We run our own automated guided vehicles (AGVs) in warehouses and assembly halls, and we pay for every repair. We need a steered drive wheel unit: one powered wheel that carries its share of the vehicle, drives it and turns to steer it. Each unit drives only the mass that it carries.

Tyres wear out first. Our fitters must change one with the unit on the jacked-up vehicle, without opening anything that holds lubricant. A failed motor, brake or sensor must come away without cutting wires. Floors are dry, dusty concrete without sills; slopes are eased over a metre at both ends.

The vehicle's mounting face has a Ø143 mm centring bore, 6 mm deep, eight M6 screws on Ø156 mm, and a Ø6 mm dowel at the back on the same circle, midway between two screws. All wiring comes down through the middle.

The maker is a medium-sized drive builder with general machining, gear cutting, sheet-metal work, welding, grinding and assembly. Regional suppliers provide castings, forgings, mouldings, heat treatment, coatings and standard parts.

| Need | Target or limit |
|---|---|
| Load on the wheel | 1,000 kg |
| Side force at the floor in curves | 2.5 kN |
| Travel speed | at least 1.1 m/s |
| Start, fully loaded | 0.5 m/s² up a 5 % slope |
| Parked without power | holds on that slope |
| Steering, loaded, at standstill | at least ±100°, 60°/s |
| Supply | 48 V DC for the motors, 1.9 kW rated output together; 24 V DC for controls |
| Mounting face above floor, unloaded | 320 mm |
| Circle swept in steering, with cables | at most Ø450 mm |
| Floor clearance, loaded, tyre worn | at least 5 mm |
| Mass | at most 50 kg |
| Protection | IP54 |
| Running life at full load, tyre excepted | 6,000 h |
| Volume | 400 a year |
| Price aim | €4,500 each |

**Design reasoning**

**1. What the wheel has to push, hold and turn**

The wheel load is 9.81 kN. With 2 % rolling resistance, starting uphill takes 500 + 491 + 196 = 1,187 N. Turning the loaded tyre on the spot takes about 0.7 × 9,810 N × 20 mm ≈ 140 N·m, an estimate that depends on the floor.

**2. Sharing out 320 mm of height**

Everything between floor and vehicle competes for height. The steering bearing takes 35 mm, the top plate 16 mm, the fork's bridge 34 mm and the gap over the tyre 5 mm. That leaves a Ø230 mm wheel, so starting uphill needs 1,187 N × 0.115 m = 136 N·m.

An upright traction motor does not fit over the wheel: 90 mm remain there, and a 1.5 kW servo body is 129 mm long. The motor therefore lies on the wheel axis.

**3. The reducer goes inside the wheel**

A separate in-line gearbox about 100 mm long would put the motor's end 60 + 100 + 129 = 289 mm from the steering axis, a circle of nearly 590 mm with its corners. With the gears in the hub, the motor's rear corner lies at 195 mm.

- At 2,500 rpm the speed target allows a ratio of up to about 27. One stage with a standing carrier would then need a sun of three teeth beside a 72-tooth ring.
- Two stages with suns of 18, planets of 27 and a common ring of 72 teeth give (1 + 72/18)² − 1 = 24. All six planets are alike, which serves the price.
- The 1.5 kW motor gives 6 N·m × 24 × 0.85 = 122 N·m continuously and 244 N·m at peak. A steady climb takes 79 N·m.
- The 12 N·m spring-applied brake on the fast shaft holds 288 N·m at the wheel; the slope asks for 56 N·m.

**4. Keeping the vehicle's weight off the gears**

Two 100 × 125 × 13 mm ball bearings, 50 mm apart, carry the hub on parts fixed to the side plates. Each takes 4.9 kN. The side force adds at most 2.5 × 115/50 = 5.75 kN to one, so 10.7 kN against its static rating of 18.3 kN.

The planets run on needle bearings for the sake of life. The input shaft has one bearing at the brake end. A toothed sleeve joins it to the motor, so the side plates may give a little without bending the shaft.

**5. A fork that opens for the tyre**

A welded or cast one-piece fork is stiff, but traps the wheel. Casting also needs a pattern, to be paid for by 400 units a year. I choose two 22 mm side plates of S355, doweled and screwed to a solid bridge; laser-cut plate needs only a milling fixture.

Plates of 30 mm would add about 4 kg and use nearly all the mass reserve. The brake-side plate comes off sideways and bares the eight screws of the rim. The hub gear stays shut if it is locked to the motor side.

**6. Steering around the cables**

One row of thirty Ø10 mm balls with four-point contact takes weight, side force and tilting together. Two spaced taper bearings would take height from the wheel. The Ø64 mm bore stays free for the harness.

The outer ring, with 94 teeth, is fixed to the vehicle. A 19-tooth pinion walks round it.

- The gearmotor hangs at a front corner. Laid flat on a right-angle gearbox, square to its radius, its 167 mm motor would reach hypot(144, 197) = 244 mm from the axis, which breaks the 450 mm circle; laid across the front from there, it would run into the side plates.
- Upright, it is 266 mm long. An 8 mm relief under the top plate leaves 11 mm to the floor; without it, 3 mm would remain.
- Its place leaves 2 mm to the traction motor. The motor-side plate is thinned to 9 mm beside it, for a 2.2 mm gap.
- The 400 W servo turns through 50 × 94/19 = 247:1 and gives 1.27 × 247 × 0.91 = 285 N·m, which I rate at 280 N·m. The gearbox limits the peak to 340 N·m.
- At that peak the pinion sees 340/0.0948 = 3.59 kN tangentially, or 3.85 kN along the line of action. The gearbox's taper bearings are for 4 kN.
- Travel is ±120°, the limit switch opens at ±123° and a pin stops the frame at ±128°. A multi-turn encoder saves homing.

**7. Leads that come away with their units**

The harness twists in the bore, passes the bridge and a rubber grommet, and is strapped to a saddle. Motor leads end in separate connectors on an angle plate; brake and switch have M8 plugs. No two connectors are alike.

**8. How the pieces are made**

- Bearing rings: 42CrMo4, turned from rolled rings, with hardened and ground raceways.
- Top and side plates: S355, laser-cut from ground plate and milled from both faces.
- Bridge: S355 flat bar, milled; the side plates' dowel holes are reamed right through, so both plates share two axes.
- Hub: 42CrMo4 tube, turned; the internal teeth are broached and induction-hardened.
- Carriers and spigot: 42CrMo4 bar bought at 30 HRC, turned; the hub seals' tracks are induction-hardened to about 55 HRC against the dust, then ground with the bearing seats.
- Pinion, suns, planets, pins and sleeve: 16MnCr5, turned, toothed where needed and case-hardened.
- Rim: S355 tube, turned; 93 Shore A polyurethane is poured round it, 20 mm thick.
- Socket plate: stainless sheet, laser-cut and bent. Grommet: NBR, die-cut.
- Bought: both servos, steering gearbox, brake, bearings, seals, switch, connectors and fasteners.

**9. Assembly**

1. Dowel the bridge; fit the equipped top plate.
2. Add the motor-side plate with its spigot and seal.
3. Build the hub gear on the fixed carrier, grease it and slide it onto the spigot.
4. Screw on the tyre; close the fork with the brake-side plate and grommet.
5. Fit the brake, then the traction motor with its sleeve.
6. Fit the steering gearmotor and connectors.
7. Fill the slewing ring with balls, mount it, then fit the pinion.
8. Teach the steering zero and sweep the range under load.

For a tyre change, jack up the vehicle, support the hub, disconnect the harness, and remove brake and brake-side plate. Only sliding fits then keep the hub gear on the motor-side spigot, so it must not be drawn off with the plate. Care alone is not enough: a lock must hold hub and fixed carrier to the motor side and still let the rim pass; how is to be worked out.

**10. Check against the brief**

| Target | Verdict |
|---|---|
| 1,000 kg and 2.5 kN sideways | Wheel bearings within rating at 10.7 kN; the slewing ring's balls, under the weight and 2.5 kN × 303 mm = 758 N·m of tilting, are still to be calculated; whole unit to be tested |
| 1.1 m/s | Met: 104 rpm gives 1.25 m/s |
| Start on 5 % slope | Met: 244 N·m peak against 136 |
| Parking | Met: 288 N·m against 56 |
| Steering | Range met: ±120°; speed under load to be tested: 72°/s, if the scrub torque stays below 280 N·m |
| Supply | Met: motors 48 V, 1.5 + 0.4 = 1.9 kW rated output; brake and switch 24 V |
| Mounting face and interface | Met: 320 mm; Ø143 × 5 mm rim, eight M6 threads on Ø156 mm, Ø6 mm dowel hole at the back, midway between two |
| Swept circle | Met as drawn: Ø391 mm at the motor, about Ø400 mm over cables; to be checked again once steering brake and covers have their places |
| Floor clearance | To be tested: 11 mm unloaded, an estimated 9.6 mm loaded; change the tyre at 4 mm wear, which leaves 5.6 mm on the level. At the foot of a slope the floor can rise by up to 5 % × 112 mm = 5.6 mm under the steering motor, and by 5 % × 151 mm = 7.6 mm when steering turns its far corner uphill, depending on the wheelbase. A worn tyre could then let it touch: to be worked out with the vehicle's sizes, and the tyre changed sooner if need be |
| Mass | Estimated 42 kg, about 45 kg by adding up the pieces, both without steering brake and covers; to be weighed with them |
| IP54 | Missed as a whole: intended for motors and hub gear; brake and steering mesh are open. Both need sealed covers, whose room within height and swept circle is to be worked out |
| 6,000 h | To be tested: with a dynamic rating of about 17.8 kN, (17.8/4.9)³ million turns is about 8,700 h straight ahead at 1.1 m/s; curves shorten it, to about 840 h at a steady 10.7 kN, so the buyer must name their share of the running time before the life can be worked out. Needles: about 13,500 h estimated at rated torque |
| Tyre change | Not met until the hub lock is there; then to be tested: the gear stays shut as long as it is held on the motor-side spigot |
| Units unplug | Met: six leads, six separate connectors |
| 400 a year | Not shown: the processes suit it, without casting patterns, but the machine hours are to be set against the maker's capacity |
| €4,500 | Not costed, which must be done before release; cut plates, equal planets and bought drives serve it |

These are the weak spots, and what each still needs:

- Changing the steering gearmotor means taking the unit off the vehicle, because one of its screws lies under the ring. The buyer, who pays for every repair, has yet to be asked about that.
- Those four M5 screws have 2.5 mm of plate under their heads. The joint is estimated to slip at 390 N·m of steering torque, so tightening matters. That is only 1.15 times the peak, in a joint that steers the vehicle, so a 5 mm dowel between gearbox and top plate takes the torque if the screws slip. At the peak that is 340 × 19/94 = 69 N·m at 26 mm from the gearbox's axis, or 2.6 kN and 135 MPa in shear. The gearbox is ordered with the hole for it.
- A full sideways skid, 6.9 kN, could put 20.8 kN on one wheel bearing, above its static rating, and an estimated 155 MPa in the side plate. Inspect after such an event. Whether the vehicles can skid like that is an open question to the buyer; if they can, the wheel bearings must be larger.
- There is no suspension, and only the servo holds the steering angle. If power fails on the move, the wheel can swing and the vehicle leave its path, so the steering needs a spring-applied brake; 11 mm above the floor leave no room for it under the motor, and its place is to be worked out. The model that follows still lacks this brake, the hub lock and the covers, and all three hold up its release.

design.py (build123d, millimetres) builds the pieces and their assembly, and ends with product, the parts list, where each made piece names the folder of its shop programs. Its other words: bodies: what moves as one, the first standing still; joins: how the copies of a body hold; joints: a tree, each at 0 in the pose drawn; couples: gears, screws, belts and cables; cables: drawn only; order: each copy with the way it comes from, and how far; show: about six seconds of the product at work; stands: false if it is held, hung or bolted down; mounted: what a wall, door or bench holds; part_of: the larger machine; carries: the load of its use; yearly: how many are made in a year; spec: the ratings, loads, sizes and flows of such a product; drives: what moves each axis; tools: tool points with their payload; unit: two parts of one bought reducer or screw. Part 1 of 3:

FILE: design.py
"""AGV steering drive wheel: a slewing ring with a steering gearmotor, over a wheel with a planetary hub gear."""

import math
from functools import cache

from build123d import *


# ---- Main sizes
WHEEL_D, WHEEL_W, TREAD_EDGE = 230, 68, 4
AXLE_Z = WHEEL_D / 2
DECK_Z, DECK_T = 285, 16  # upper face and thickness of the top plate
RATED_LOAD = 1000  # kg on the wheel
STEER_RANGE, STOP_ANGLE, LIMIT_ANGLE = 120, 128, 126  # a target trips the switch 3 degrees before its middle
LEAD = 0.5  # lead-in chamfer of seats and spigots
SLIP, PILOT_PLAY = 0.04, 0.06  # play of a small and of a large pilot, taken off the spigot
PRESS = 0.03  # interference of the second sun in the first carrier
PIN_TIGHT = 0.02  # a hole that keeps an m6 dowel is reamed so much under size
PIN_FREE = 0.02  # and one that slides over it so much over size
PITCH = {3: 0.5, 4: 0.7, 5: 0.8, 6: 1, 8: 1.25, 10: 1.5, 12: 1.75}
CLEAR = {3: 3.4, 4: 4.5, 5: 5.5, 6: 6.6, 8: 9, 12: 13.5}
COUNTERBORE = {5: (10, 5.5), 6: (11, 6.5), 8: (14, 8.5), 12: (20, 12.5)}
CAP_HEAD = {4: (7, 3), 5: (8.5, 4), 6: (10, 5), 8: (13, 6), 12: (18, 10)}  # head, key
SUNK_HEAD = {8: (17.92, 5)}  # ISO 10642: head, key

# ---- Slewing ring; heights from the top plate's upper face
STEER_M, RING_TEETH, PINION_TEETH, PINION_SHIFT, STEER_BACKLASH = 2, 94, 19, 0.5, 0.06
RING_TIP = STEER_M * (RING_TEETH + 2)
RING_LOW, RING_TEETH_TOP, RING_FACE, RING_TOP = 4, 32, 35, 40
RING_FACE_D, RIM_D, RIM_BORE, RING_BORE = 177, 143, 126, 124
CHASSIS_PCD, CHASSIS_HOLES, CHASSIS_THREAD, CHASSIS_DEEP = 156, 8, 6, 12
CHASSIS_DOWEL_ANGLE, CHASSIS_DOWEL_DEEP = 90, 10  # a dowel in the vehicle lets the ring go on one way only
INNER_D, INNER_BORE, INNER_TOP, INNER_SEAT = 120, 64, 32, 2
INNER_PCD, INNER_SCREWS = 100, 8
RACE_D, RACE_Z, BALL_D, BALLS = 122, 18, 10, 30  # four-point contact row
BALL_PITCH, SPACER_D, SPACER_T = 11.96, 9.5, 3.4  # the row keeps a gap at the filling hole
RACE_R, RACE_PLAY = 5.3, 0.02  # the two arcs of each gothic groove
SEAL_W, SEAL_DEEP, UPPER_SEAL_Z, LOWER_SEAL_Z = 2, 2, 32.5, 1  # grooves of the raceway seals
PLUG_ANGLE, PLUG_D, PLUG_PIN_R, PLUG_PIN_D, PLUG_PIN_L = 202.5, 14, 43, 4, 30
SEAL_SQUEEZE, LIP_SQUEEZE = 0.15, 0.25  # their feet and lips are drawn free, so far into what they press on
PLUG_GROOVE_R, PLUG_RELIEF = 6, 0.4  # the plug's groove is wider than the raceway and clears the balls by so much at its root
NIPPLE_ANGLE, NIPPLE_R, NIPPLE_WELL, NIPPLE_DEEP = 292.5, 45, (17, 10), 8  # upright, in a well that takes a 15 mm grease coupler
GREASE_WAY, GREASE_SLOPE = 3, 22  # rises from under the nipple to the raceway's root
INNER_DOWEL_ANGLE, INNER_DOWEL_R, DOWEL_D = 247.5, 39, 6
STOP_R, STOP_PIN_D, STOP_SLOT_W, STOP_SLOT_DEEP = 71, 10, 11, 5  # hard stop under the ring
SWITCH_R, TARGET_DEEP = 82, 10  # the limit switch and its two target screws
MESH_ANGLE = -46  # leaves 2 mm between the two motors
STEER_CENTRES = STEER_M * ((RING_TEETH + PINION_TEETH) / 2 + PINION_SHIFT)

# ---- Top plate
DECK_LEFT, DECK_RIGHT, DECK_FRONT, DECK_CORNER_R, DECK_EDGE = -113, 118, -112, 25, 1.5
DECK_BACK_R = 103  # round back
RELIEF_DEEP, RELIEF_R, GEARBOX_HOLE = 8, 31, 32
SPARE_AT, SPARE_D, SPARE_SMALL_D, SPARE_PITCH = (-84, -76), 16, 6.6, 14.5  # seat of an optional angle encoder
GUARD_AT, GUARD_D, GUARD_L, GUARD_LOW = (30, -80), 3, 36, -38  # two bright pins under the plate
DECK_SCREW, DECK_SCREW_DEEP, DECK_DOWEL_Y, DECK_DOWEL_DEEP = (21, 48), 17, 39, 10  # into the bridge, under the inner ring
SWITCH_CLIP_AT, SADDLE_AT = (-52, -79), (-80, 0)  # under the top plate, out of the way of the brake plate

# ---- Socket plate, an angle under the back of the top plate; places on its web are (back, up)
PANEL_X, PANEL_T, PANEL_BEND, PANEL_CORNER_R = -10, 3, 4, 5
PANEL_FRONT, PANEL_BACK, PANEL_DROP, PANEL_FOOT = 73, 160, -98, (64, 24)  # the foot's width at the front and at the back
PANEL_CUT = (110, -56)  # where the corner over the tyre is cut off
PANEL_SCREWS_AT, PANEL_SCREW_DEEP = [(15, 92), (44, 82)], 11
MAIN_SOCKET_AT, MAIN_SOCKET_D, MAIN_FLANGE, MAIN_HOLES, MAIN_FLANGE_T = (104, -38), 34.9, 41.3, 31.75, 3.2  # MIL-DTL-5015, shell 22
SIGNAL_SOCKET_AT, STEER_SOCKET_AT, ENCODER_SOCKET_AT = (147, -27), (147, -61), (123, -85)
SOCKET_D, SOCKET_FLAT, SOCKET_PLAY = 16, 7, 0.3  # M12 connectors with an M16 panel thread; their flat lies so far from the axis
MAIN_SOCKET_TAIL, SOCKET_TAIL, LEAD_PLUG = 52, 26, (10, 32)  # the last is the body of an M8 plug

# ---- Side plates and bridge; z runs along the axle from the wheel's middle, y is up
CHEEK_IN, CHEEK_T, CHEEK_THIN, CHEEK_HALF, CHEEK_EDGE = 38, 22, 9, 70, 1.5
CHEEK_OUT = CHEEK_IN + CHEEK_T
BRIDGE_TOP, CHEEK_GAP = DECK_Z - DECK_T - AXLE_Z, 0.5  # only the bridge bears on the top plate
CHEEK_TOP = BRIDGE_TOP - CHEEK_GAP
BRAKE_CHEEK_R, MOTOR_CHEEK_R = 82, 94
WINDOW_HALF, WINDOW_LOW, WINDOW_R = 20, 123, 4  # window of the harness
PAD_HALF, NECK_X, NECK_Y, NECK_R = 49, -22, (52, 122), 25  # the motor plate is thin only beside the steering motor and its gearbox
BRIDGE_HALF, BRIDGE_LOW, BRIDGE_SLOPE = 68, 120, (38, 16)  # the underside rises towards the front
CHANNEL_END, CHANNEL_R, CHANNEL_EDGE = 30, 8, 1.5  # the harness's way from the bore to the window
BRIDGE_SCREW, BRIDGE_DEEP, BRIDGE_DOWEL, BRIDGE_DOWEL_D = (34, 138), 23, (60, 144), 8
GROMMET_T, GROMMET_PLAY, GROMMET_GRIP = 4, 0.2, 0.9  # its holes as a share of the cable
GROMMET_RIM, GROMMET_SEAT, GROMMET_R = 3, 3.5, 6  # its rim is clamped against the bridge in a seat round the window
CLIPS_AT = [(47, 69), (2, 101)]  # P-clips on the brake plate for the plugs of brake and switch
CLIP_LEG, CLIP_BAND, CLIP_W, CLIP_T, CLIP_HOLE, CLIP_DEEP = 8, 1.2, 10, 2.6, 4.4, 10

# ---- Wheel and hub gear
RIM_OD, RIM_BAND, WEB_HALF = 190, 172, 8
HUB_D, HUB_HALF, FLANGE_D, FLANGE_T, WHEEL_PCD, WHEEL_SCREWS = 138, 37, 168, 14, 153, 8
WHEEL_BEARING, BEARING_AT = (100, 125, 13), 18.5  # 61820; its inner side
HUB_SEAL, HUB_SHOULDER, HUB_TEETH_HALF = (105, 125, 5), 118, 17.5
CARRIER_PILOT, SPIGOT_PILOT, SPIGOT_DEEP, SPIGOT_PCD, SPIGOT_THREAD_DEEP = 90, 54, 3, 70, 13
SPIGOT_NOSE, SPIGOT_HOLLOW, SPIGOT_FLOOR, CARRIER_DOWEL_D, CARRIER_DOWEL_DEEP = 19.5, 91, 22, 8, 12
HUB_M, SUN_TEETH, PLANET_TEETH, ANNULUS_TEETH, HUB_BACKLASH = 1.5, 18, 27, 72, 0.06  # both stages
ORBIT = HUB_M * (SUN_TEETH + PLANET_TEETH) / 2
SUN_TIP, PLANET_TIP, ANNULUS_TIP = HUB_M * (SUN_TEETH + 2), HUB_M * (PLANET_TEETH + 2), HUB_M * (ANNULUS_TEETH - 2)
PLANET_W, SHIM_T, END_PLAY, NEEDLE, THRUST_D = 12.4, 1, 0.1, (15, 21, 12), 28  # HK1512 between two washers AS 1528
PIN_STUB, PIN_HEAD, PIN_HEAD_T, LONG_STUB = 13, 21, 1.2, 16
PIN_SEAT_D, PIN_LEAD_D = PIN_STUB + 0.05, 12.5  # the overhung planet pins are x6 in H7, and go in oiled over a ground cone
PIN_JOURNAL = PLANET_W + 2 * (SHIM_T + END_PLAY)
CARRIER_D, CARRIER_LOW, CARRIER_TOP, SPLINE_D = 92, -2, 4, 28  # first carrier
BUSH = (14, 16, 20)  # wrapped bush in the second sun
SHAFT_BEARING, SHAFT_SEAL, SHAFT_HOLE, SPACER_OD = (12, 28, 8), (14, 24, 7), 16, 16  # 6001, with the seal on its gear side
SLEEVE_SEAL, SLEEVE_SHOULDER, SLEEVE_LOW, SLEEVE_END = (35, 47, 7), 40, 19.5, 59
SEAL_LEAD, SHAFT_LEAD_D, SLEEVE_LEAD_D = 15, 13, 32.5  # angle and small ends of the cones that lead the seals' lips on
COUPLING_BORE, COUPLING_ROOT, COUPLING_PLAY, COUPLING_END, CHIP_ROOM = 25.5, 28.6, 0.24, 27.5, (29.5, 3)  # the sleeve's teeth
SHAFT_END, BRAKE_SEAT, STUB_END = -83, (-80, -63), 27
CIRCLIP_GROOVE, CIRCLIP_SLOT = 11.5, 1.1  # DIN 471 12 x 1
BRAKE_KEY, SLEEVE_KEY = (4, 14, 2.5, 1.8), (6, 18, 3.5, 2.8)  # DIN 6885: width, length, depth in shaft and hub
WHEEL_SEAT_D, WHEEL_BORE = WHEEL_BEARING[0] - 0.025, WHEEL_BEARING[1] - 0.04  # g6 on the standing spigots, N7 in the turning hub
BEARING_SEAT_D, BEARING_BORE = SHAFT_BEARING[0] - 0.01, SHAFT_BEARING[1] - 0.02  # g6 on the shaft, N6 in the carrier
PLANET_BORE = NEEDLE[1] - 0.015  # N6
FLOAT = 0.3  # end play at the motor-side bearing, which takes up the tolerances of the stack
CARRIER_RELIEF = 0.3  # the fixed carrier seats on the floor of its recess, and its shoulder stays clear of the brake plate
SPIGOT_BACK = CHEEK_IN + SPIGOT_DEEP
SEAL_TRACK_AT = BEARING_AT + WHEEL_BEARING[2]
FIRST_SUN_LOW = CARRIER_TOP + SHIM_T + END_PLAY
HUB_RATIO = (1 + ANNULUS_TEETH / SUN_TEETH) ** 2 - 1

# ---- Brake; z from its mounting face
BRAKE_D, BRAKE_BODY_D, BRAKE_L, BRAKE_PCD, BRAKE_BORE = 98, 96, 35, 86, 30
BRAKE_FLANGE_T, BRAKE_DISC_T, BRAKE_ARMATURE_T, BRAKE_GAP = 6, 4.5, 7.3, 0.2
BRAKE_PILOT, BRAKE_PILOT_PLAY, BRAKE_PILOT_DEEP, BRAKE_THREAD_DEEP = 50, 0.2, 2, 12
BRAKE_BODY_AT = BRAKE_FLANGE_T + BRAKE_DISC_T + BRAKE_ARMATURE_T + BRAKE_GAP
BRAKE_COIL, BRAKE_SPRING_R, BRAKE_HEAD_AT = (44, 72, 12), 43, 29.5
BRAKE_HUB, BRAKE_HUB_PLAY = 20, 0.1  # across the flats on which the disc slides

# ---- Traction servo, 100 mm frame; z from its mounting face
DRIVE_SIZE, DRIVE_PILOT, DRIVE_PILOT_H, DRIVE_PCD, DRIVE_SHAFT, DRIVE_SHAFT_L = 100, 95, 3, 115, 19, 25
DRIVE_FLANGE, DRIVE_FRAME, DRIVE_SHIELD, DRIVE_L = 12, 80, 91, 129  # where each part ends
DRIVE_BOX_TOP, DRIVE_BOX_SLOPE, DRIVE_BOX_R = 60, (10, 15), 35
RATING_PLATE = (75, 115, 2)  # under the rear housing: where it begins and ends, and its thickness
DRIVE_STATOR, DRIVE_STACK = (90, 52), (22, 70)
DRIVE_ACCESS, DRIVE_BOSS = 14, 18  # ways for the four screws and their driver through the rear housing
POWER_GLAND_AT, SIGNAL_GLAND_AT, EARTH_AT = (-20, 110), (22, 102), (1, 85)  # across and along the motor

# ---- Steering gearmotor, 60 mm frame; z from its mounting face
STEER_SIZE, STEER_PILOT, STEER_PILOT_H, STEER_PCD, STEER_SHAFT, STEER_SHAFT_L, STEER_COLLAR = 60, 40, 3, 52, 20, 34, 5
STEER_SPLINE, STEER_SPLINE_ANGLE, STEER_SPLINE_PLAY = (1.25, 14, 0.45), 30, 0.04  # DIN 5480 W20 x 1.25: module, teeth, shift
OUTPUT_BEARING, OUTPUT_SHOULDER, OUTPUT_COLLAR = (20, 42, 15), 3, 26  # two 32004 back to back
GEARBOX_DOWEL, GEARBOX_DOWEL_DEEP = (5, 16), 10  # diameter and length; takes the steering torque if the screws slip
GEARBOX_NOSE, GEARBOX_RING, GEARBOX_NECK, GEARBOX_END = -14, -60, -67, -99  # where each part ends
STEER_FLANGE, STEER_FRAME, STEER_SHIELD, STEER_END = -112, -211, -220, -266
STEER_STATOR, STEER_STACK, STEER_TIE_PCD = (54, 30), (-197, -126), 70
GEARBOX_ANNULUS, GEARBOX_STAGES = 48, (10, 5)
FITTING_Z, FITTING_PITCH, FITTING_L = -249, 34, 34
PINION_LOW, PINION_TOP, PINION_HUB, PINION_RECESS, PINION_BORE = 11, 39, 28, 24, STEER_SHAFT - 2 * STEER_SPLINE[0]
PINION_TIP = STEER_M * (PINION_TEETH + 2 + 2 * PINION_SHIFT)
PINION_FLOOR = STEER_SHAFT_L + 0.5
CAP_D, CAP_T, CAP_THREAD = 21, 5.5, 8

# ---- Cables, and where the vehicle's harness passes the window (across, up)
MAIN_CABLE, POWER_CABLE, SIGNAL_CABLE, BRAKE_CABLE, SWITCH_CABLE, M8_CABLE = 14, 9, 6.5, 4, 3, 4.5
HARNESS_LANES = [(9, 133, MAIN_CABLE), (-9.5, 131, POWER_CABLE), (14, 147.5, SIGNAL_CABLE), (4, 147.5, SIGNAL_CABLE), (-5.5, 147.5, M8_CABLE), (-14, 147.5, M8_CABLE)]
SWITCH_L, SWITCH_GAP, TARGET_HEAD = 52, 0.7, 3.3

UP = (Align.CENTER, Align.CENTER, Align.MIN)
DOWN = (Align.CENTER, Align.CENTER, Align.MAX)


# ---- Helpers
def polar(r, angle):
    return r * math.cos(math.radians(angle)), r * math.sin(math.radians(angle))


def circle_of(d, count, start=0):
    return [polar(d / 2, start + 360 * k / count) for k in range(count)]


def four(x, y):
    return [(x, y), (-x, y), (-x, -y), (x, -y)]


def level(points, z, below=False):
    """Places at height z for features that go down into a face, or up into it from below."""
    return [Location((x, y, z), (180 if below else 0, 0, 0)) for x, y in points]


def corners(section):
    """A half section (diameter, z, chamfer) as points (radius, z)."""
    points, out = [Vector(p[0] / 2, p[1]) for p in section], []
    for k, (p, given) in enumerate(zip(points, section)):
        ends = [p + (points[j % len(points)] - p).normalized() * given[2] for j in (k - 1, k + 1)] if len(given) > 2 else [p]
        out += [(e.X, e.Y) for e in ends]
    return out


def half_section(section):
    return Face(Wire.make_polygon([(r, 0, z) for r, z in corners(section)]))


def tube(bore, outer, low, high, mode=Mode.ADD):
    revolve(half_section([(bore, low), (outer, low), (outer, high), (bore, high)]), Axis.Z, mode=mode)


def drilled(d, depth, lead=0):
    Cylinder(d / 2, depth, align=DOWN, mode=Mode.SUBTRACT)
    if lead:
        Cone(d / 2, d / 2 + lead, lead, align=DOWN, mode=Mode.SUBTRACT)


def tapped(d, depth):
    drilled(d, depth)
    drilled(round(d - PITCH[d], 1), depth + 3 * PITCH[d])


def counterbored(d, depth):
    drilled(CLEAR[d], depth)
    drilled(*COUNTERBORE[d])


def tangents(circles):
    """The straight runs round circles (x, y, r), anticlockwise."""
    runs = []
    for (x0, y0, r0), (x1, y1, r1) in zip(circles, circles[1:] + circles[:1]):
        a = math.atan2(y1 - y0, x1 - x0) - math.acos((r0 - r1) / math.hypot(x1 - x0, y1 - y0))
        runs.append(((x0 + r0 * math.cos(a), y0 + r0 * math.sin(a)), (x1 + r1 * math.cos(a), y1 + r1 * math.sin(a))))
    return runs


def wrapped(circles):
    runs, edges = tangents(circles), []
    for (a, b), (c, _) in zip(runs, runs[1:] + runs[:1]):
        edges.append(Edge.make_line(a, b))
        if math.dist(b, c) > 1e-6:
            edges.append(Edge.make_tangent_arc(b, Vector(b) - Vector(a), c))
    return Face(Wire(edges))


def flank(module, teeth, shift, backlash, root, tip, steps=2, angle=20):
    """Radius and half angle of an involute tooth, from its root to its tip."""
    pressure, r = math.radians(angle), module * teeth / 2
    base = r * math.cos(pressure)
    half = (module * (math.pi / 2 + 2 * shift * math.tan(pressure)) - backlash) / (2 * r) + math.tan(pressure) - pressure
    first, last = (math.sqrt(max(v / base, 1) ** 2 - 1) for v in (root, tip))
    rolls = [first + (last - first) * math.sqrt(k / steps) * (0.5 + 0.5 * math.sqrt(k / steps)) for k in range(steps + 1)]
    points = [(base * math.hypot(1, t), math.degrees(half - t + math.atan(t))) for t in rolls]
    return [(root, points[0][1])] * (root < base) + points


def gear_face(module, teeth, shift=0, backlash=0, addendum=1.1, dedendum=1.25, angle=20):
    """Involute teeth, one of them on +x; the blank trims their tips."""
    r = module * (teeth / 2 + shift)
    side, edges = flank(module, teeth, shift, backlash, r - dedendum * module, r + addendum * module, angle=angle), []
    for k in range(teeth):
        mid = 360 * k / teeth
        rise, fall = ([polar(v, mid + way * a) for v, a in side] for way in (-1, 1))
        for points in (rise, fall):
            edges += [Edge.make_three_point_arc(*points[-3:])] + ([Edge.make_line(*points[:2])] if len(side) > 3 else [])
        edges.append(Edge.make_three_point_arc(rise[-1], polar(side[-1][0], mid), fall[-1]))
        edges.append(Edge.make_three_point_arc(fall[0], polar(side[0][0], mid + 180 / teeth), polar(side[0][0], mid + 360 / teeth - side[0][1])))
    return Face(Wire(edges))


def prism(face, low, high, mode=Mode.ADD):
    extrude(Pos(0, 0, low) * face, high - low, dir=(0, 0, 1), mode=mode)


def flatted(d, flat):
    """A round with a flat on its +x side."""
    half = math.sqrt(d * d / 4 - flat * flat)
    return Face(Wire([Edge.make_three_point_arc((flat, half), (-d / 2, 0), (flat, -half)), Edge.make_line((flat, -half), (flat, half))]))


def keyway(key, bore, low, high):
    with Locations((0, 0, low)):
        Box(bore / 2 + key[3], key[0], high - low, align=(Align.MIN, Align.CENTER, Align.MIN), mode=Mode.SUBTRACT)


def key_seat(key, d, z):
    """The floor of a keyseat on the +x side of a shaft."""
    return Plane((d / 2 - key[2], 0, z), x_dir=(0, 0, 1), z_dir=(1, 0, 0))


def cut_keyseat(key, d, z):
    with BuildSketch(key_seat(key, d, z)) as slot:
        SlotOverall(key[1], key[0])
    extrude(slot.sketch, key[0], mode=Mode.SUBTRACT)


def radial(angle, r, z):
    """A place on a bore's wall, looking at the axis."""
    return Plane((*polar(r, angle), z), x_dir=(0, 0, 1), z_dir=(*polar(-1, angle), 0)).location


RACE_OFFSET = (RACE_R - BALL_D / 2 - RACE_PLAY) / math.sqrt(2)


def raceway(side):
    """Gothic groove for four-point contact; side is 1 in the outer ring and -1 in the inner."""
    with BuildSketch(Plane.XZ) as groove:
        with Locations((RACE_D / 2 - side * RACE_OFFSET, RACE_Z - RACE_OFFSET)):
            Circle(RACE_R)
        with Locations((RACE_D / 2 - side * RACE_OFFSET, RACE_Z + RACE_OFFSET)):
            Circle(RACE_R, mode=Mode.INTERSECT)
    return groove.sketch


# ---- Hole patterns
STEER_AT = polar(STEER_CENTRES, MESH_ANGLE)
CHASSIS_AT = circle_of(CHASSIS_PCD, CHASSIS_HOLES, 180 / CHASSIS_HOLES - MESH_ANGLE)
CHASSIS_DOWEL_AT = polar(CHASSIS_PCD / 2, CHASSIS_DOWEL_ANGLE - MESH_ANGLE)
TARGETS_AT = [polar(SWITCH_R, -90 - MESH_ANGLE + way * LIMIT_ANGLE) for way in (-1, 1)]
STOP_SLOT_ENDS = [90 - MESH_ANGLE + way * (STOP_ANGLE - math.degrees((STOP_SLOT_W - STOP_PIN_D) / 2 / STOP_R)) for way in (-1, 1)]
INNER_SCREWS_AT = circle_of(INNER_PCD, INNER_SCREWS)
INNER_DOWEL_AT = polar(INNER_DOWEL_R, INNER_DOWEL_ANGLE)
PLUG_PIN_AT = polar(PLUG_PIN_R, PLUG_ANGLE)
NIPPLE_AT = polar(NIPPLE_R, NIPPLE_ANGLE)
DECK_SCREWS_AT = four(*DECK_SCREW)
DECK_DOWELS_AT = [(0, way * DECK_DOWEL_Y) for way in (-1, 1)]
GEARBOX_SCREWS_AT = [(STEER_AT[0] + x, STEER_AT[1] + y) for x, y in circle_of(STEER_PCD, 4, 225)]  # the last lies under the ring
GEARBOX_DOWEL_AT = (STEER_AT[0] + STEER_PCD / 2, STEER_AT[1])
SPARE_SMALL_AT = [(SPARE_AT[0] + way * SPARE_PITCH, SPARE_AT[1]) for way in (-1, 1)]
GUARDS_AT = [(way * GUARD_AT[0], GUARD_AT[1]) for way in (-1, 1)]
SOCKET_SCREWS_AT = [(MAIN_SOCKET_AT[0] + x, MAIN_SOCKET_AT[1] + y) for x, y in four(MAIN_HOLES / 2, MAIN_HOLES / 2)]
SMALL_SOCKETS_AT = [STEER_SOCKET_AT, SIGNAL_SOCKET_AT, ENCODER_SOCKET_AT]
SWITCH_AT, STOP_AT = (0, -SWITCH_R), (0, STOP_R)
BRIDGE_SCREWS_AT = [(way * BRIDGE_SCREW[0], BRIDGE_SCREW[1]) for way in (-1, 1)]
BRIDGE_DOWELS_AT = [(way * BRIDGE_DOWEL[0], BRIDGE_DOWEL[1]) for way in (-1, 1)]
PLANET_ANGLES = (0, 120, 240)
PLANETS_AT = [polar(ORBIT, a) for a in PLANET_ANGLES]
SPIGOT_SCREWS_AT = circle_of(SPIGOT_PCD, 6, 30)
CARRIER_DOWELS_AT = [polar(SPIGOT_PCD / 2, a) for a in (60, 300)]
BRAKE_SCREWS_AT = circle_of(BRAKE_PCD, 3)
DRIVE_SCREWS_AT = circle_of(DRIVE_PCD, 4, 45)
WHEEL_SCREWS_AT = circle_of(WHEEL_PCD, WHEEL_SCREWS)
DECK_OUTLINE = [(x, DECK_FRONT + DECK_CORNER_R, DECK_CORNER_R) for x in (DECK_LEFT + DECK_CORNER_R, DECK_RIGHT - DECK_CORNER_R)] + [(0, 0, DECK_BACK_R)]

# ---- Half sections of the turned pieces: (diameter, z, chamfer), up the outside and down the bore
RING_SECTION = [(RING_BORE, RING_LOW, LEAD), (RING_TIP, RING_LOW, LEAD), (RING_TIP, RING_TEETH_TOP, LEAD), (RING_FACE_D, RING_TEETH_TOP), (RING_FACE_D, RING_FACE, LEAD),
                (RIM_D, RING_FACE), (RIM_D, RING_TOP, LEAD), (RIM_BORE, RING_TOP, LEAD), (RIM_BORE, UPPER_SEAL_Z), (RING_BORE, UPPER_SEAL_Z)]
INNER_SECTION = [(INNER_BORE, -INNER_SEAT, LEAD), (INNER_D - PILOT_PLAY, -INNER_SEAT, LEAD), (INNER_D - PILOT_PLAY, INNER_TOP, LEAD), (INNER_BORE, INNER_TOP, LEAD)]
PLUG_SECTION = [(0, INNER_BORE / 2), (PLUG_D - SLIP, INNER_BORE / 2, LEAD), (PLUG_D - SLIP, INNER_D / 2 - LEAD, LEAD), (0, INNER_D / 2 - LEAD)]
PINION_SECTION = [(PINION_BORE, STEER_COLLAR, LEAD), (PINION_HUB, STEER_COLLAR, LEAD), (PINION_HUB, PINION_LOW), (PINION_TIP, PINION_LOW, LEAD), (PINION_TIP, PINION_TOP, LEAD),
                  (PINION_RECESS, PINION_TOP, LEAD), (PINION_RECESS, PINION_FLOOR), (PINION_BORE, PINION_FLOOR)]
CAP_SECTION = [(CLEAR[CAP_THREAD], 0), (CAP_D, 0), (CAP_D, CAP_T, LEAD), (CLEAR[CAP_THREAD], CAP_T, (SUNK_HEAD[CAP_THREAD][0] - CLEAR[CAP_THREAD]) / 2)]
RIM_SECTION = [(HUB_D, -WEB_HALF, LEAD), (RIM_BAND, -WEB_HALF, 1), (RIM_BAND, -WHEEL_W / 2, 1), (RIM_OD, -WHEEL_W / 2), (RIM_OD, WHEEL_W / 2), (RIM_BAND, WHEEL_W / 2, 1),
               (RIM_BAND, WEB_HALF, 1), (HUB_D, WEB_HALF, LEAD)]
HUB_SECTION = [(WHEEL_BORE, -HUB_HALF, LEAD), (HUB_D, -HUB_HALF, LEAD), (HUB_D, -WEB_HALF - FLANGE_T), (FLANGE_D, -WEB_HALF - FLANGE_T, LEAD), (FLANGE_D, -WEB_HALF, LEAD),
               (HUB_D - PILOT_PLAY, -WEB_HALF), (HUB_D - PILOT_PLAY, HUB_HALF, 1), (WHEEL_BORE, HUB_HALF, LEAD), (WHEEL_BORE, BEARING_AT), (HUB_SHOULDER, BEARING_AT),
               (HUB_SHOULDER, HUB_TEETH_HALF), (ANNULUS_TIP, HUB_TEETH_HALF, LEAD), (ANNULUS_TIP, -HUB_TEETH_HALF, LEAD), (HUB_SHOULDER, -HUB_TEETH_HALF), (HUB_SHOULDER, -BEARING_AT),
               (WHEEL_BORE, -BEARING_AT)]


def spigot_outside(pilot, nose=BEARING_AT, shoulder=SEAL_TRACK_AT, back=CHEEK_IN):
    return [(WHEEL_SEAT_D, nose, LEAD), (WHEEL_SEAT_D, shoulder), (HUB_SEAL[0], shoulder, LEAD), (HUB_SEAL[0], back, LEAD),
            (pilot - PILOT_PLAY, back), (pilot - PILOT_PLAY, SPIGOT_BACK, LEAD)]


def seal_lead(small, large):
    return (large - small) / 2 / math.tan(math.radians(SEAL_LEAD))


SHAFT_SHOULDER = SHAFT_BEARING[2] - SPIGOT_BACK
SHAFT_SEAL_AT, SLEEVE_SEAL_AT = SHAFT_SHOULDER + 1, SPIGOT_BACK - SLEEVE_SEAL[2] - LEAD
FIXED_CARRIER_SECTION = [(BEARING_BORE, -SPIGOT_BACK, LEAD), *[(d, -z, *c) for d, z, *c in spigot_outside(CARRIER_PILOT, back=CHEEK_IN - CARRIER_RELIEF)[::-1]], (SHAFT_HOLE, -BEARING_AT, LEAD),
                         (SHAFT_HOLE, SHAFT_SEAL_AT + SHAFT_SEAL[2]), (SHAFT_SEAL[1], SHAFT_SEAL_AT + SHAFT_SEAL[2]), (SHAFT_SEAL[1], SHAFT_SHOULDER, LEAD), (BEARING_BORE, SHAFT_SHOULDER)]
MOTOR_SPIGOT_SECTION = [(SPIGOT_HOLLOW, SPIGOT_NOSE, LEAD), *spigot_outside(SPIGOT_PILOT, SPIGOT_NOSE, SEAL_TRACK_AT + FLOAT), (SLEEVE_SEAL[1], SPIGOT_BACK, LEAD), (SLEEVE_SEAL[1], SLEEVE_SEAL_AT),
                        (SLEEVE_SHOULDER, SLEEVE_SEAL_AT), (SLEEVE_SHOULDER, SPIGOT_FLOOR, LEAD), (SPIGOT_HOLLOW, SPIGOT_FLOOR)]
JOURNAL_D = BUSH[0] - SLIP
JOURNAL_AT, SLEEVE_TRACK_AT = SHAFT_SHOULDER + seal_lead(SHAFT_LEAD_D, JOURNAL_D), SLEEVE_LOW + seal_lead(SLEEVE_LEAD_D, SLEEVE_SEAL[0])
SHAFT_SECTION = [(0, SHAFT_END), (BEARING_SEAT_D, SHAFT_END, 1), (BEARING_SEAT_D, SHAFT_SHOULDER), (SHAFT_LEAD_D, SHAFT_SHOULDER), (JOURNAL_D, JOURNAL_AT), (JOURNAL_D, FIRST_SUN_LOW),
                 (SUN_TIP, FIRST_SUN_LOW, LEAD), (SUN_TIP, BEARING_AT, LEAD), (SPLINE_D, BEARING_AT), (SPLINE_D, STUB_END, 1), (0, STUB_END)]
CHIP_ROOM_END = COUPLING_END + CHIP_ROOM[1]
SLEEVE_SECTION = [(COUPLING_BORE, SLEEVE_LOW, 1), (SLEEVE_LEAD_D, SLEEVE_LOW), (SLEEVE_SEAL[0], SLEEVE_TRACK_AT), (SLEEVE_SEAL[0], SLEEVE_END, LEAD), (DRIVE_SHAFT, SLEEVE_END, 0.3),
                  (DRIVE_SHAFT, CHIP_ROOM_END), (COUPLING_BORE, CHIP_ROOM_END)]
SECOND_SUN_LOW = SHIM_T + END_PLAY - BEARING_AT
SECOND_SUN_SECTION = [(BUSH[1], SECOND_SUN_LOW, LEAD), (SUN_TIP, SECOND_SUN_LOW, LEAD), (SUN_TIP, CARRIER_LOW), (SPLINE_D + PRESS, CARRIER_LOW), (SPLINE_D + PRESS, CARRIER_TOP, LEAD),
                      (BUSH[1], CARRIER_TOP, LEAD)]
CARRIER_BORE = HUB_M * (SUN_TEETH - 2)
FIRST_CARRIER_SECTION = [(CARRIER_BORE, CARRIER_LOW, 0.3), (CARRIER_D, CARRIER_LOW, LEAD), (CARRIER_D, CARRIER_TOP, LEAD), (CARRIER_BORE, CARRIER_TOP, 0.3)]
PLANET_SECTION = [(PLANET_BORE, 0, LEAD / 2), (PLANET_TIP, 0, LEAD), (PLANET_TIP, PLANET_W, LEAD), (PLANET_BORE, PLANET_W, LEAD / 2)]
SHORT_STUB = CARRIER_TOP - CARRIER_LOW - END_PLAY


def pin_section(stub):
    return [(0, -stub), (PIN_LEAD_D, -stub), (PIN_SEAT_D, LEAD - stub), (PIN_SEAT_D, 0), (NEEDLE[0], 0, 0.3), (NEEDLE[0], PIN_JOURNAL), (PIN_HEAD, PIN_JOURNAL),
            (PIN_HEAD, PIN_JOURNAL + PIN_HEAD_T, 0.3), (0, PIN_JOURNAL + PIN_HEAD_T)]


# ---- Steering joint
def make_ring_gear():
    with BuildPart() as ring:
        revolve(half_section(RING_SECTION), Axis.Z)
        revolve(raceway(1), Axis.Z, mode=Mode.SUBTRACT)
        tube(RING_BORE, RIM_BORE + 2 * SEAL_DEEP, UPPER_SEAL_Z, UPPER_SEAL_Z + SEAL_W, Mode.SUBTRACT)
        with Locations(level(CHASSIS_AT, RING_FACE)):
            tapped(CHASSIS_THREAD, CHASSIS_DEEP)
        with Locations(level([CHASSIS_DOWEL_AT], RING_FACE)):
            drilled(DOWEL_D + PIN_FREE, CHASSIS_DOWEL_DEEP, LEAD)
        with Locations(level(TARGETS_AT, RING_LOW, below=True)):
            tapped(6, TARGET_DEEP)
        with BuildSketch(Plane.XY.offset(RING_LOW)):  # the stop pin runs in this slot
            with BuildLine(mode=Mode.PRIVATE):
                path = CenterArc((0, 0), STOP_R, STOP_SLOT_ENDS[0], STOP_SLOT_ENDS[1] - STOP_SLOT_ENDS[0])
            SlotArc(path, STOP_SLOT_W)
        extrude(amount=STOP_SLOT_DEEP, dir=(0, 0, 1), mode=Mode.SUBTRACT)
        prism(gear_face(STEER_M, RING_TEETH, 0, STEER_BACKLASH), 0, RING_TOP + 1, Mode.INTERSECT)
    return ring.part


GREASE_MOUTH = Plane((*polar(RACE_D / 2 - BALL_D / 2, NIPPLE_ANGLE), RACE_Z), z_dir=(*polar(1, NIPPLE_ANGLE), math.tan(math.radians(GREASE_SLOPE))))
GREASE_WAY_L = (RACE_D / 2 - BALL_D / 2 - NIPPLE_R) / math.cos(math.radians(GREASE_SLOPE))


def make_inner_ring():
    with BuildPart() as ring:
        revolve(half_section(INNER_SECTION), Axis.Z)
        revolve(raceway(-1), Axis.Z, mode=Mode.SUBTRACT)
        tube(INNER_D - 2 * SEAL_DEEP, INNER_D + 1, LOWER_SEAL_Z, LOWER_SEAL_Z + SEAL_W, Mode.SUBTRACT)
        with Locations(level(INNER_SCREWS_AT, INNER_TOP)):
            counterbored(6, INNER_TOP + INNER_SEAT)
        with Locations(level([INNER_DOWEL_AT], INNER_TOP)):
            drilled(DOWEL_D, INNER_TOP + INNER_SEAT, LEAD)
        with Locations(level([PLUG_PIN_AT], INNER_TOP)):
            drilled(PLUG_PIN_D, INNER_TOP + INNER_SEAT, LEAD)
        with Locations(radial(PLUG_ANGLE, INNER_BORE / 2 - 2, RACE_Z)):  # the balls go in here
            drilled(PLUG_D, INNER_D / 2)
        with Locations(level([NIPPLE_AT], INNER_TOP)):
            drilled(*NIPPLE_WELL)
        with Locations(level([NIPPLE_AT], INNER_TOP - NIPPLE_WELL[1])):
            tapped(6, NIPPLE_DEEP)
        with Locations(GREASE_MOUTH.offset(1)):
            drilled(GREASE_WAY, GREASE_WAY_L + 1)
    return ring.part


PLUG_PATH = RACE_D / 2 - BALL_D / 2 - PLUG_RELIEF + PLUG_GROOVE_R


def make_filling_plug():  # lies along +x from the ring's axis; no ball bears on it, so it stays soft
    with BuildPart() as plug:
        revolve(Plane((0, 0, RACE_Z), x_dir=(0, 0, 1), z_dir=(1, 0, 0)) * half_section(PLUG_SECTION), Axis((0, 0, RACE_Z), (1, 0, 0)))
        with Locations((0, 0, RACE_Z)):
            Torus(PLUG_PATH, PLUG_GROOVE_R, rotation=(0, 0, 180), mode=Mode.SUBTRACT)
        with Locations((PLUG_PIN_R, 0, RACE_Z + PLUG_D)):
            drilled(PLUG_PIN_D, 2 * PLUG_D)
    return plug.part


def make_pinion():
    with BuildPart() as pinion:
        revolve(half_section(PINION_SECTION), Axis.Z)
        prism(gear_face(STEER_M, PINION_TEETH, PINION_SHIFT, STEER_BACKLASH), 0, PINION_TOP + 1, Mode.INTERSECT)
        prism(gear_face(*STEER_SPLINE, -STEER_SPLINE_PLAY, 0.55, 0.55, STEER_SPLINE_ANGLE), 0, PINION_TOP, Mode.SUBTRACT)
    return pinion.part


def make_pinion_cap():
    with BuildPart() as cap:
        revolve(half_section(CAP_SECTION), Axis.Z)
    return cap.part


# ---- Frame
def make_top_plate():
    with BuildPart() as plate:
        prism(wrapped(DECK_OUTLINE), -DECK_T, 0)
        chamfer(plate.edges().group_by(Axis.Z)[0] + plate.edges().group_by(Axis.Z)[-1], DECK_EDGE)
        drilled(INNER_D, INNER_SEAT, LEAD)
        drilled(INNER_BORE, DECK_T)
        with BuildSketch(Plane.XY.offset(-DECK_T)):  # the gearbox stands in this relief
            with Locations((STEER_AT[0] + RELIEF_R, STEER_AT[1] - RELIEF_R)):
                RectangleRounded(4 * RELIEF_R, 4 * RELIEF_R, RELIEF_R)
        extrude(amount=RELIEF_DEEP, mode=Mode.SUBTRACT)
        with Locations(level([STEER_AT], RELIEF_DEEP - DECK_T, below=True)):
            drilled(STEER_PILOT, STEER_PILOT_H + LEAD, LEAD)
            drilled(GEARBOX_HOLE, DECK_T)
        with Locations(GEARBOX_SCREWS_AT):
            counterbored(5, DECK_T)
        with Locations(level(DECK_SCREWS_AT, -INNER_SEAT)):
            counterbored(8, DECK_T)
        for d, points in ((6, INNER_SCREWS_AT), (8, [SWITCH_AT])):  # tapped through; the switch's thread is M8 x 1
            with Locations(points):
                drilled(d, DECK_T)
        for d, points in ((DOWEL_D + PIN_FREE, DECK_DOWELS_AT), (SPARE_D, [SPARE_AT]), (SPARE_SMALL_D, SPARE_SMALL_AT)):
            with Locations(points):
                drilled(d, DECK_T)
        for d, points in ((DOWEL_D, [INNER_DOWEL_AT]), (STOP_PIN_D, [STOP_AT]), (GUARD_D, GUARDS_AT), (GEARBOX_DOWEL[0], [GEARBOX_DOWEL_AT])):
            with Locations(points):
                drilled(d - PIN_TIGHT, DECK_T)
        with Locations(level([SWITCH_CLIP_AT, SADDLE_AT], -DECK_T, below=True)):
            tapped(4, CLIP_DEEP)
        with Locations(level(PANEL_SCREWS_AT, -DECK_T, below=True)):
            tapped(5, PANEL_SCREW_DEEP)
    return plate.part


def cheek_outline(radius):
    return [(0, 0, radius), (CHEEK_HALF, CHEEK_TOP, 0), (-CHEEK_HALF, CHEEK_TOP, 0)]


def cheek(radius, side, bevelled):
    """What the two side plates share; side is the sign of z, and bevelled the heights of the faces whose rim is chamfered."""
    with BuildPart() as plate:
        prism(wrapped(cheek_outline(radius)), *sorted((side * CHEEK_IN, side * CHEEK_OUT)))
        chamfer([e for e in plate.edges() if e.center().Y < CHEEK_TOP - 1 and round(e.center().Z) in bevelled], CHEEK_EDGE)
        with Locations(level(BRIDGE_SCREWS_AT, side * CHEEK_OUT, below=side < 0)):
            counterbored(12, CHEEK_T)
        with Locations(level(BRIDGE_DOWELS_AT, side * CHEEK_IN, below=side > 0)):
            drilled(BRIDGE_DOWEL_D + PIN_FREE, CHEEK_T, LEAD)
    return plate.part


def make_brake_plate():
    with BuildPart() as plate:
        add(cheek(BRAKE_CHEEK_R, -1, (-CHEEK_IN, -CHEEK_OUT)))
        with BuildSketch():
            with Locations((0, CHEEK_TOP)):
                RectangleRounded(2 * WINDOW_HALF, 2 * (CHEEK_TOP - WINDOW_LOW), WINDOW_R)
        extrude(amount=-CHEEK_OUT, mode=Mode.SUBTRACT)
        with BuildSketch(Plane.XY.offset(-CHEEK_IN)):
            with Locations((0, CHEEK_TOP)):
                RectangleRounded(2 * (WINDOW_HALF + GROMMET_RIM), 2 * (CHEEK_TOP - WINDOW_LOW + GROMMET_RIM), GROMMET_R)
        extrude(amount=-GROMMET_SEAT, mode=Mode.SUBTRACT)
        with Locations((0, 0, -CHEEK_IN)):
            drilled(CARRIER_PILOT, SPIGOT_DEEP, LEAD)
            drilled(SHAFT_SEAL[1], CHEEK_T)  # passes the brake's hub, and holds the shaft bearing's outer ring
        with Locations(level([(0, 0)], -CHEEK_OUT, below=True)):
            drilled(BRAKE_PILOT, BRAKE_PILOT_DEEP + LEAD, LEAD)
        with Locations(level(SPIGOT_SCREWS_AT, -CHEEK_OUT, below=True)):
            counterbored(8, CHEEK_T)
        with Locations(level(CARRIER_DOWELS_AT, -CHEEK_OUT, below=True)):
            drilled(CARRIER_DOWEL_D + PIN_FREE, CHEEK_T)
        with Locations(level(BRAKE_SCREWS_AT, -CHEEK_OUT, below=True)):
            tapped(5, BRAKE_THREAD_DEEP)
        with Locations(level(CLIPS_AT, -CHEEK_OUT, below=True)):
            tapped(4, CLIP_DEEP)
    return plate.part


def make_motor_plate():
    with BuildPart() as plate:
        add(cheek(MOTOR_CHEEK_R, 1, (CHEEK_IN,)))
        with BuildSketch(Plane.XY.offset(CHEEK_IN + CHEEK_THIN)):
            with Locations((-PAD_HALF, 0)):
                Rectangle(MOTOR_CHEEK_R, 2 * WHEEL_D, align=(Align.MAX, Align.CENTER))
            with Locations((NECK_X, NECK_Y[0])):
                RectangleRounded(MOTOR_CHEEK_R, NECK_Y[1] - NECK_Y[0], NECK_R, align=(Align.MAX, Align.MIN))
        extrude(amount=CHEEK_T, mode=Mode.SUBTRACT)
        with Locations((0, 0, CHEEK_OUT)):
            drilled(DRIVE_PILOT, DRIVE_PILOT_H + LEAD, LEAD)
        with Locations(level([(0, 0)], CHEEK_IN, below=True)):
            drilled(SPIGOT_PILOT, CHEEK_T, LEAD)
        with Locations(level(SPIGOT_SCREWS_AT + DRIVE_SCREWS_AT, CHEEK_OUT)):  # tapped through
            drilled(8, CHEEK_T)
    return plate.part


BRIDGE_NOSE = [(-BRIDGE_HALF, BRIDGE_LOW + BRIDGE_SLOPE[1]), (BRIDGE_SLOPE[0] - BRIDGE_HALF, BRIDGE_LOW)]
BRIDGE_FACE = Plane((0, BRIDGE_TOP, 0), x_dir=(0, 0, 1), z_dir=(0, 1, 0))  # its x and y are the top plate's


def make_bridge():  # the middle of the fork: the top plate and both side plates are doweled and screwed to it
    with BuildPart() as bridge:
        with BuildSketch():
            Polygon(*BRIDGE_NOSE, (BRIDGE_HALF, BRIDGE_LOW), (BRIDGE_HALF, BRIDGE_TOP), (-BRIDGE_HALF, BRIDGE_TOP), align=None)
        extrude(amount=CHEEK_IN, both=True)
        with BuildSketch(BRIDGE_FACE):
            with Locations((CHANNEL_END, 0)):
                RectangleRounded(4 * CHEEK_IN, 2 * WINDOW_HALF, CHANNEL_R, align=(Align.MAX, Align.CENTER))
        extrude(amount=WINDOW_LOW - BRIDGE_TOP, mode=Mode.SUBTRACT)
        mouth = [e for e in bridge.edges().group_by(Axis.Y)[-1] if abs(e.center().X) < WINDOW_HALF + 1 and e.center().Z < CHEEK_IN - 1]
        chamfer(mouth, CHANNEL_EDGE)
        with Locations(level(BRIDGE_SCREWS_AT, CHEEK_IN) + level(BRIDGE_SCREWS_AT, -CHEEK_IN, below=True)):
            tapped(12, BRIDGE_DEEP)
        with Locations(level(BRIDGE_DOWELS_AT, CHEEK_IN) + level(BRIDGE_DOWELS_AT, -CHEEK_IN, below=True)):  # reamed right through: both plates sit on the same two axes
            drilled(BRIDGE_DOWEL_D - PIN_TIGHT, CHEEK_IN, LEAD)
        with Locations(BRIDGE_FACE):
            with Locations(DECK_SCREWS_AT):
                tapped(8, DECK_SCREW_DEEP)
            with Locations(DECK_DOWELS_AT):
                drilled(DOWEL_D - PIN_TIGHT, DECK_DOWEL_DEEP, LEAD)
                drilled(DOWEL_D - 0.2, DECK_DOWEL_DEEP + 2)
    return bridge.part


GROMMET_SIZE = (2 * (WINDOW_HALF + GROMMET_RIM - GROMMET_PLAY), BRIDGE_TOP - WINDOW_LOW + GROMMET_RIM - GROMMET_PLAY)
GROMMET_Y = BRIDGE_TOP - GROMMET_SIZE[1] / 2


def make_brake_grommet():  # the harness is threaded through it from outside, with its bare ends first
    with BuildPart() as pad:
        with BuildSketch():
            RectangleRounded(*GROMMET_SIZE, GROMMET_R)
            for x, y, d in HARNESS_LANES:
                with Locations((x, y - GROMMET_Y)):
                    Circle(GROMMET_GRIP * d / 2, mode=Mode.SUBTRACT)
        extrude(amount=GROMMET_T)
    return pad.part


PANEL_KNEE = PANEL_BEND + PANEL_T
PANEL_WEB = [(PANEL_FRONT, -PANEL_KNEE), (PANEL_FRONT, PANEL_CUT[1]), (PANEL_CUT[0], PANEL_DROP), (PANEL_BACK, PANEL_DROP), (PANEL_BACK, -PANEL_KNEE)]
PANEL_SOLE = [(PANEL_FRONT, PANEL_KNEE), (PANEL_BACK, PANEL_KNEE), (PANEL_BACK, PANEL_FOOT[1]), (PANEL_SCREWS_AT[0][1], PANEL_FOOT[0]), (PANEL_FRONT, PANEL_FOOT[0])]
PANEL_HOLES_AT = [(y, x - PANEL_X) for x, y in PANEL_SCREWS_AT]
MAIN_SOCKET_HOLE = MAIN_SOCKET_D + 0.8


def make_socket_plate():  # x runs to the back, y up the web and z along the foot
    with BuildPart() as plate:
        for plane, outline in ((Plane.XY, PANEL_WEB), (Plane.XZ, PANEL_SOLE)):
            with BuildSketch(plane):
                Polygon(*outline, align=None)
                fillet([v for v in vertices() if abs(v.Y) > PANEL_KNEE + 1], PANEL_CORNER_R)
            extrude(amount=PANEL_T)
        with BuildSketch(Plane.YZ.offset(PANEL_FRONT)):
            with Locations((-PANEL_KNEE, PANEL_KNEE)):
                Circle(PANEL_KNEE)
                Circle(PANEL_BEND, mode=Mode.SUBTRACT)
                Rectangle(PANEL_KNEE, PANEL_KNEE, align=(Align.MIN, Align.MAX), mode=Mode.INTERSECT)
        extrude(amount=PANEL_BACK - PANEL_FRONT)
        with BuildSketch():
            with Locations(SMALL_SOCKETS_AT):
                add(flatted(SOCKET_D + SOCKET_PLAY, SOCKET_FLAT + SOCKET_PLAY / 2))
            with Locations(MAIN_SOCKET_AT):
                Circle(MAIN_SOCKET_HOLE / 2)
            with Locations(SOCKET_SCREWS_AT):  # tapped M3
                Circle(3 / 2)
        extrude(amount=PANEL_T, mode=Mode.SUBTRACT)
        with BuildSketch(Plane.XZ):
            with Locations(PANEL_HOLES_AT):
                Circle(CLEAR[5] / 2)
        extrude(amount=PANEL_T, mode=Mode.SUBTRACT)
    return plate.part


# ---- Wheel and hub gear
def make_tread():  # cast polyurethane (urethane rubber AU), 93 Shore A, which the rated load needs
    with BuildPart() as tread:
        tube(RIM_OD, WHEEL_D, -WHEEL_W / 2, WHEEL_W / 2)
        fillet(tread.edges().filter_by(GeomType.CIRCLE).group_by(SortBy.RADIUS)[-1], TREAD_EDGE)
    return tread.part


def make_wheel_rim():
    with BuildPart() as rim:
        revolve(half_section(RIM_SECTION), Axis.Z)
        with Locations(level(WHEEL_SCREWS_AT, WEB_HALF)):
            drilled(CLEAR[8], 2 * WEB_HALF)
    return rim.part


def make_hub():
    with BuildPart() as hub:
        revolve(half_section(HUB_SECTION), Axis.Z)
        with Locations(level(WHEEL_SCREWS_AT, -WEB_HALF)):  # tapped through
            drilled(8, FLANGE_T)
        prism(gear_face(HUB_M, ANNULUS_TEETH, 0, -HUB_BACKLASH, 1.25, 1.1), -BEARING_AT, BEARING_AT, Mode.SUBTRACT)
    return hub.part

def make_fixed_carrier():  # carries a wheel bearing and the second stage's planets
    with BuildPart() as carrier:
        revolve(half_section(FIXED_CARRIER_SECTION), Axis.Z)
        with Locations(level(PLANETS_AT, -BEARING_AT)):
            drilled(PIN_STUB, SPIGOT_BACK)
        with Locations(level(SPIGOT_SCREWS_AT, -SPIGOT_BACK, below=True)):
            tapped(8, SPIGOT_THREAD_DEEP)
        with Locations(level(CARRIER_DOWELS_AT, -SPIGOT_BACK, below=True)):
            drilled(CARRIER_DOWEL_D - PIN_TIGHT, CARRIER_DOWEL_DEEP, LEAD)
            drilled(CARRIER_DOWEL_D - 0.2, CARRIER_DOWEL_DEEP + 2)
    return carrier.part


def make_motor_spigot():
    with BuildPart() as spigot:
        revolve(half_section(MOTOR_SPIGOT_SECTION), Axis.Z)
        with Locations(level(SPIGOT_SCREWS_AT, SPIGOT_FLOOR, below=True)):
            counterbored(8, SPIGOT_BACK)
    return spigot.part


BRAKE_KEY_Z = sum(BRAKE_SEAT) / 2


def make_input_shaft():  # with the first sun, whose shortened teeth float in the coupling sleeve; its only bearing is at the brake end
    with BuildPart() as shaft:
        revolve(half_section(SHAFT_SECTION), Axis.Z)
        prism(gear_face(HUB_M, SUN_TEETH, 0, HUB_BACKLASH), SHAFT_END - 1, STUB_END + 1, Mode.INTERSECT)
        tube(CIRCLIP_GROOVE, SUN_TIP, BRAKE_SEAT[0] - CIRCLIP_SLOT, BRAKE_SEAT[0], Mode.SUBTRACT)
        cut_keyseat(BRAKE_KEY, SHAFT_BEARING[0], BRAKE_KEY_Z)
    return shaft.part


def make_coupling_sleeve():  # a toothed coupling on the motor's shaft, which lets the two side plates give
    with BuildPart() as sleeve:
        revolve(half_section(SLEEVE_SECTION), Axis.Z)
        tube(0, CHIP_ROOM[0], COUPLING_END, CHIP_ROOM_END, Mode.SUBTRACT)
        prism(gear_face(HUB_M, SUN_TEETH, 0, -COUPLING_PLAY, (COUPLING_ROOT / HUB_M - SUN_TEETH) / 2), SLEEVE_LOW, COUPLING_END, Mode.SUBTRACT)
        keyway(SLEEVE_KEY, DRIVE_SHAFT, CHIP_ROOM_END, SLEEVE_END)
    return sleeve.part


def make_second_sun():  # its shortened teeth are the spline for the first carrier
    with BuildPart() as sun:
        revolve(half_section(SECOND_SUN_SECTION), Axis.Z)
        prism(gear_face(HUB_M, SUN_TEETH, 0, HUB_BACKLASH), -BEARING_AT, BEARING_AT, Mode.INTERSECT)
    return sun.part


def make_first_carrier():
    with BuildPart() as carrier:
        revolve(half_section(FIRST_CARRIER_SECTION), Axis.Z)
        prism(gear_face(HUB_M, SUN_TEETH, 0, 0, (SPLINE_D / HUB_M - SUN_TEETH) / 2), CARRIER_LOW, CARRIER_TOP, Mode.SUBTRACT)
        with Locations(level(PLANETS_AT, CARRIER_TOP)):
            drilled(PIN_STUB, CARRIER_TOP - CARRIER_LOW)
    return carrier.part


def make_planet():
    with BuildPart() as planet:
        revolve(half_section(PLANET_SECTION), Axis.Z)
        prism(gear_face(HUB_M, PLANET_TEETH, 0, HUB_BACKLASH), -1, PLANET_W + 1, Mode.INTERSECT)
    return planet.part


def revolved(section):
    with BuildPart() as piece:
        revolve(half_section(section), Axis.Z)
    return piece.part


def make_long_planet_pin():
    return revolved(pin_section(LONG_STUB))


def make_short_planet_pin():
    return revolved(pin_section(SHORT_STUB))


# ---- Standard parts
def ring_of(bore, outer, low, high):
    return revolved([(bore, low), (outer, low), (outer, high), (bore, high)])


def hexagon(across, low, high, mode=Mode.ADD):
    prism(Face(Wire.make_polygon([polar(across / math.sqrt(3), 30 + 60 * k) for k in range(6)])), low, high, mode)


@cache
def cap_screw(d, length):
    head, key = CAP_HEAD[d]
    with BuildPart() as screw:
        revolve(half_section([(0, -length), (d, -length, 0.1 * d), (d, 0), (head, 0), (head, d, 0.1 * d), (0, d)]), Axis.Z)
        hexagon(key, 0.45 * d, d, Mode.SUBTRACT)
    return screw.part


@cache
def sunk_screw(d, length):
    head, key = SUNK_HEAD[d]
    with BuildPart() as screw:
        revolve(half_section([(0, -length), (d, -length, 0.1 * d), (d, (d - head) / 2), (head, 0), (0, 0)]), Axis.Z)
        hexagon(key, -0.44 * d, 0, Mode.SUBTRACT)
    return screw.part


@cache
def button_screw(d, length):
    with BuildPart() as screw:
        revolve(half_section([(0, -length), (d, -length, 0.1 * d), (d, 0), (1.75 * d, 0), (1.75 * d, 0.12 * d), (1.4 * d, 0.38 * d), (0.85 * d, 0.55 * d), (0, 0.55 * d)]), Axis.Z)
        hexagon(2 * d / 3, 0.2 * d, d, Mode.SUBTRACT)
    return screw.part


@cache
def dowel(d, length):
    return revolved([(0, 0), (d, 0, 0.1 * d), (d, length, 0.1 * d), (0, length)])


def make_plug_pin():  # slotted spring pin ISO 8752, drawn as fitted
    with BuildPart() as pin:
        Cylinder(PLUG_PIN_D / 2, PLUG_PIN_L, align=DOWN)
        chamfer(pin.edges().filter_by(GeomType.CIRCLE), 0.75, 0.4)
        Hole(PLUG_PIN_D / 2 - 0.8)
        with Locations((0, -PLUG_PIN_D / 2)):
            Box(0.48, PLUG_PIN_D, PLUG_PIN_L, align=DOWN, mode=Mode.SUBTRACT)
    return pin.part


def make_deck_dowel():  # ISO 8735: drawn from above by its M4 thread
    with BuildPart() as pin:
        add(dowel(DOWEL_D, 20))
        with Locations((0, 0, 20)):
            drilled(4, 6)
    return pin.part


@cache
def parallel_key(key):
    with BuildPart() as bar:
        with BuildSketch():
            SlotOverall(key[1], key[0])
        extrude(amount=key[0])
    return bar.part


@cache
def bearing_ring(size, outer):
    """A ring of a sealed ball bearing (bore, outside, width); the outer one carries the two seals."""
    bore, outside, width = size
    middle, ball = (bore + outside) / 2, (outside - bore) / 4
    low, high = (middle + 0.6 * ball, outside) if outer else (bore, middle - 0.6 * ball)
    with BuildPart() as ring:
        revolve(half_section([(low, 0, 0.2), (high, 0, 0.2), (high, width, 0.2), (low, width, 0.2)]), Axis.Z)
        with Locations((0, 0, width / 2)):
            Torus(middle / 2, ball / 2 + 0.03, mode=Mode.SUBTRACT)
        if outer:
            for z in (0.3, width - 0.7):
                tube(middle - 0.6 * ball + 0.2, low + 0.1, z, z + 0.4)
    return ring.part


@cache
def bearing_balls(size):
    bore, outside, width = size
    middle, ball = (bore + outside) / 2, (outside - bore) / 4
    with BuildPart() as balls:
        tube(middle - 0.35 * ball, middle + 0.35 * ball, width / 2 - 0.15 * ball, width / 2 + 0.15 * ball)
        with Locations((0, 0, width / 2)):
            with PolarLocations(middle / 2, int(1.7 * middle / ball)):
                Sphere(ball / 2, rotation=(0, 0, 90))
    return balls.part


TAPER_TILT, TAPER_ROLLER, TAPER_ROLLERS = 14, (4.6, 4.2, 9.6), 17  # large end, small end, length
TAPER_PITCH = (OUTPUT_BEARING[0] + OUTPUT_BEARING[1]) / 2
TAPER_AXIS = Pos(TAPER_PITCH / 2, 0, OUTPUT_BEARING[2] / 2 + 0.7) * Rot(0, -TAPER_TILT, 0)
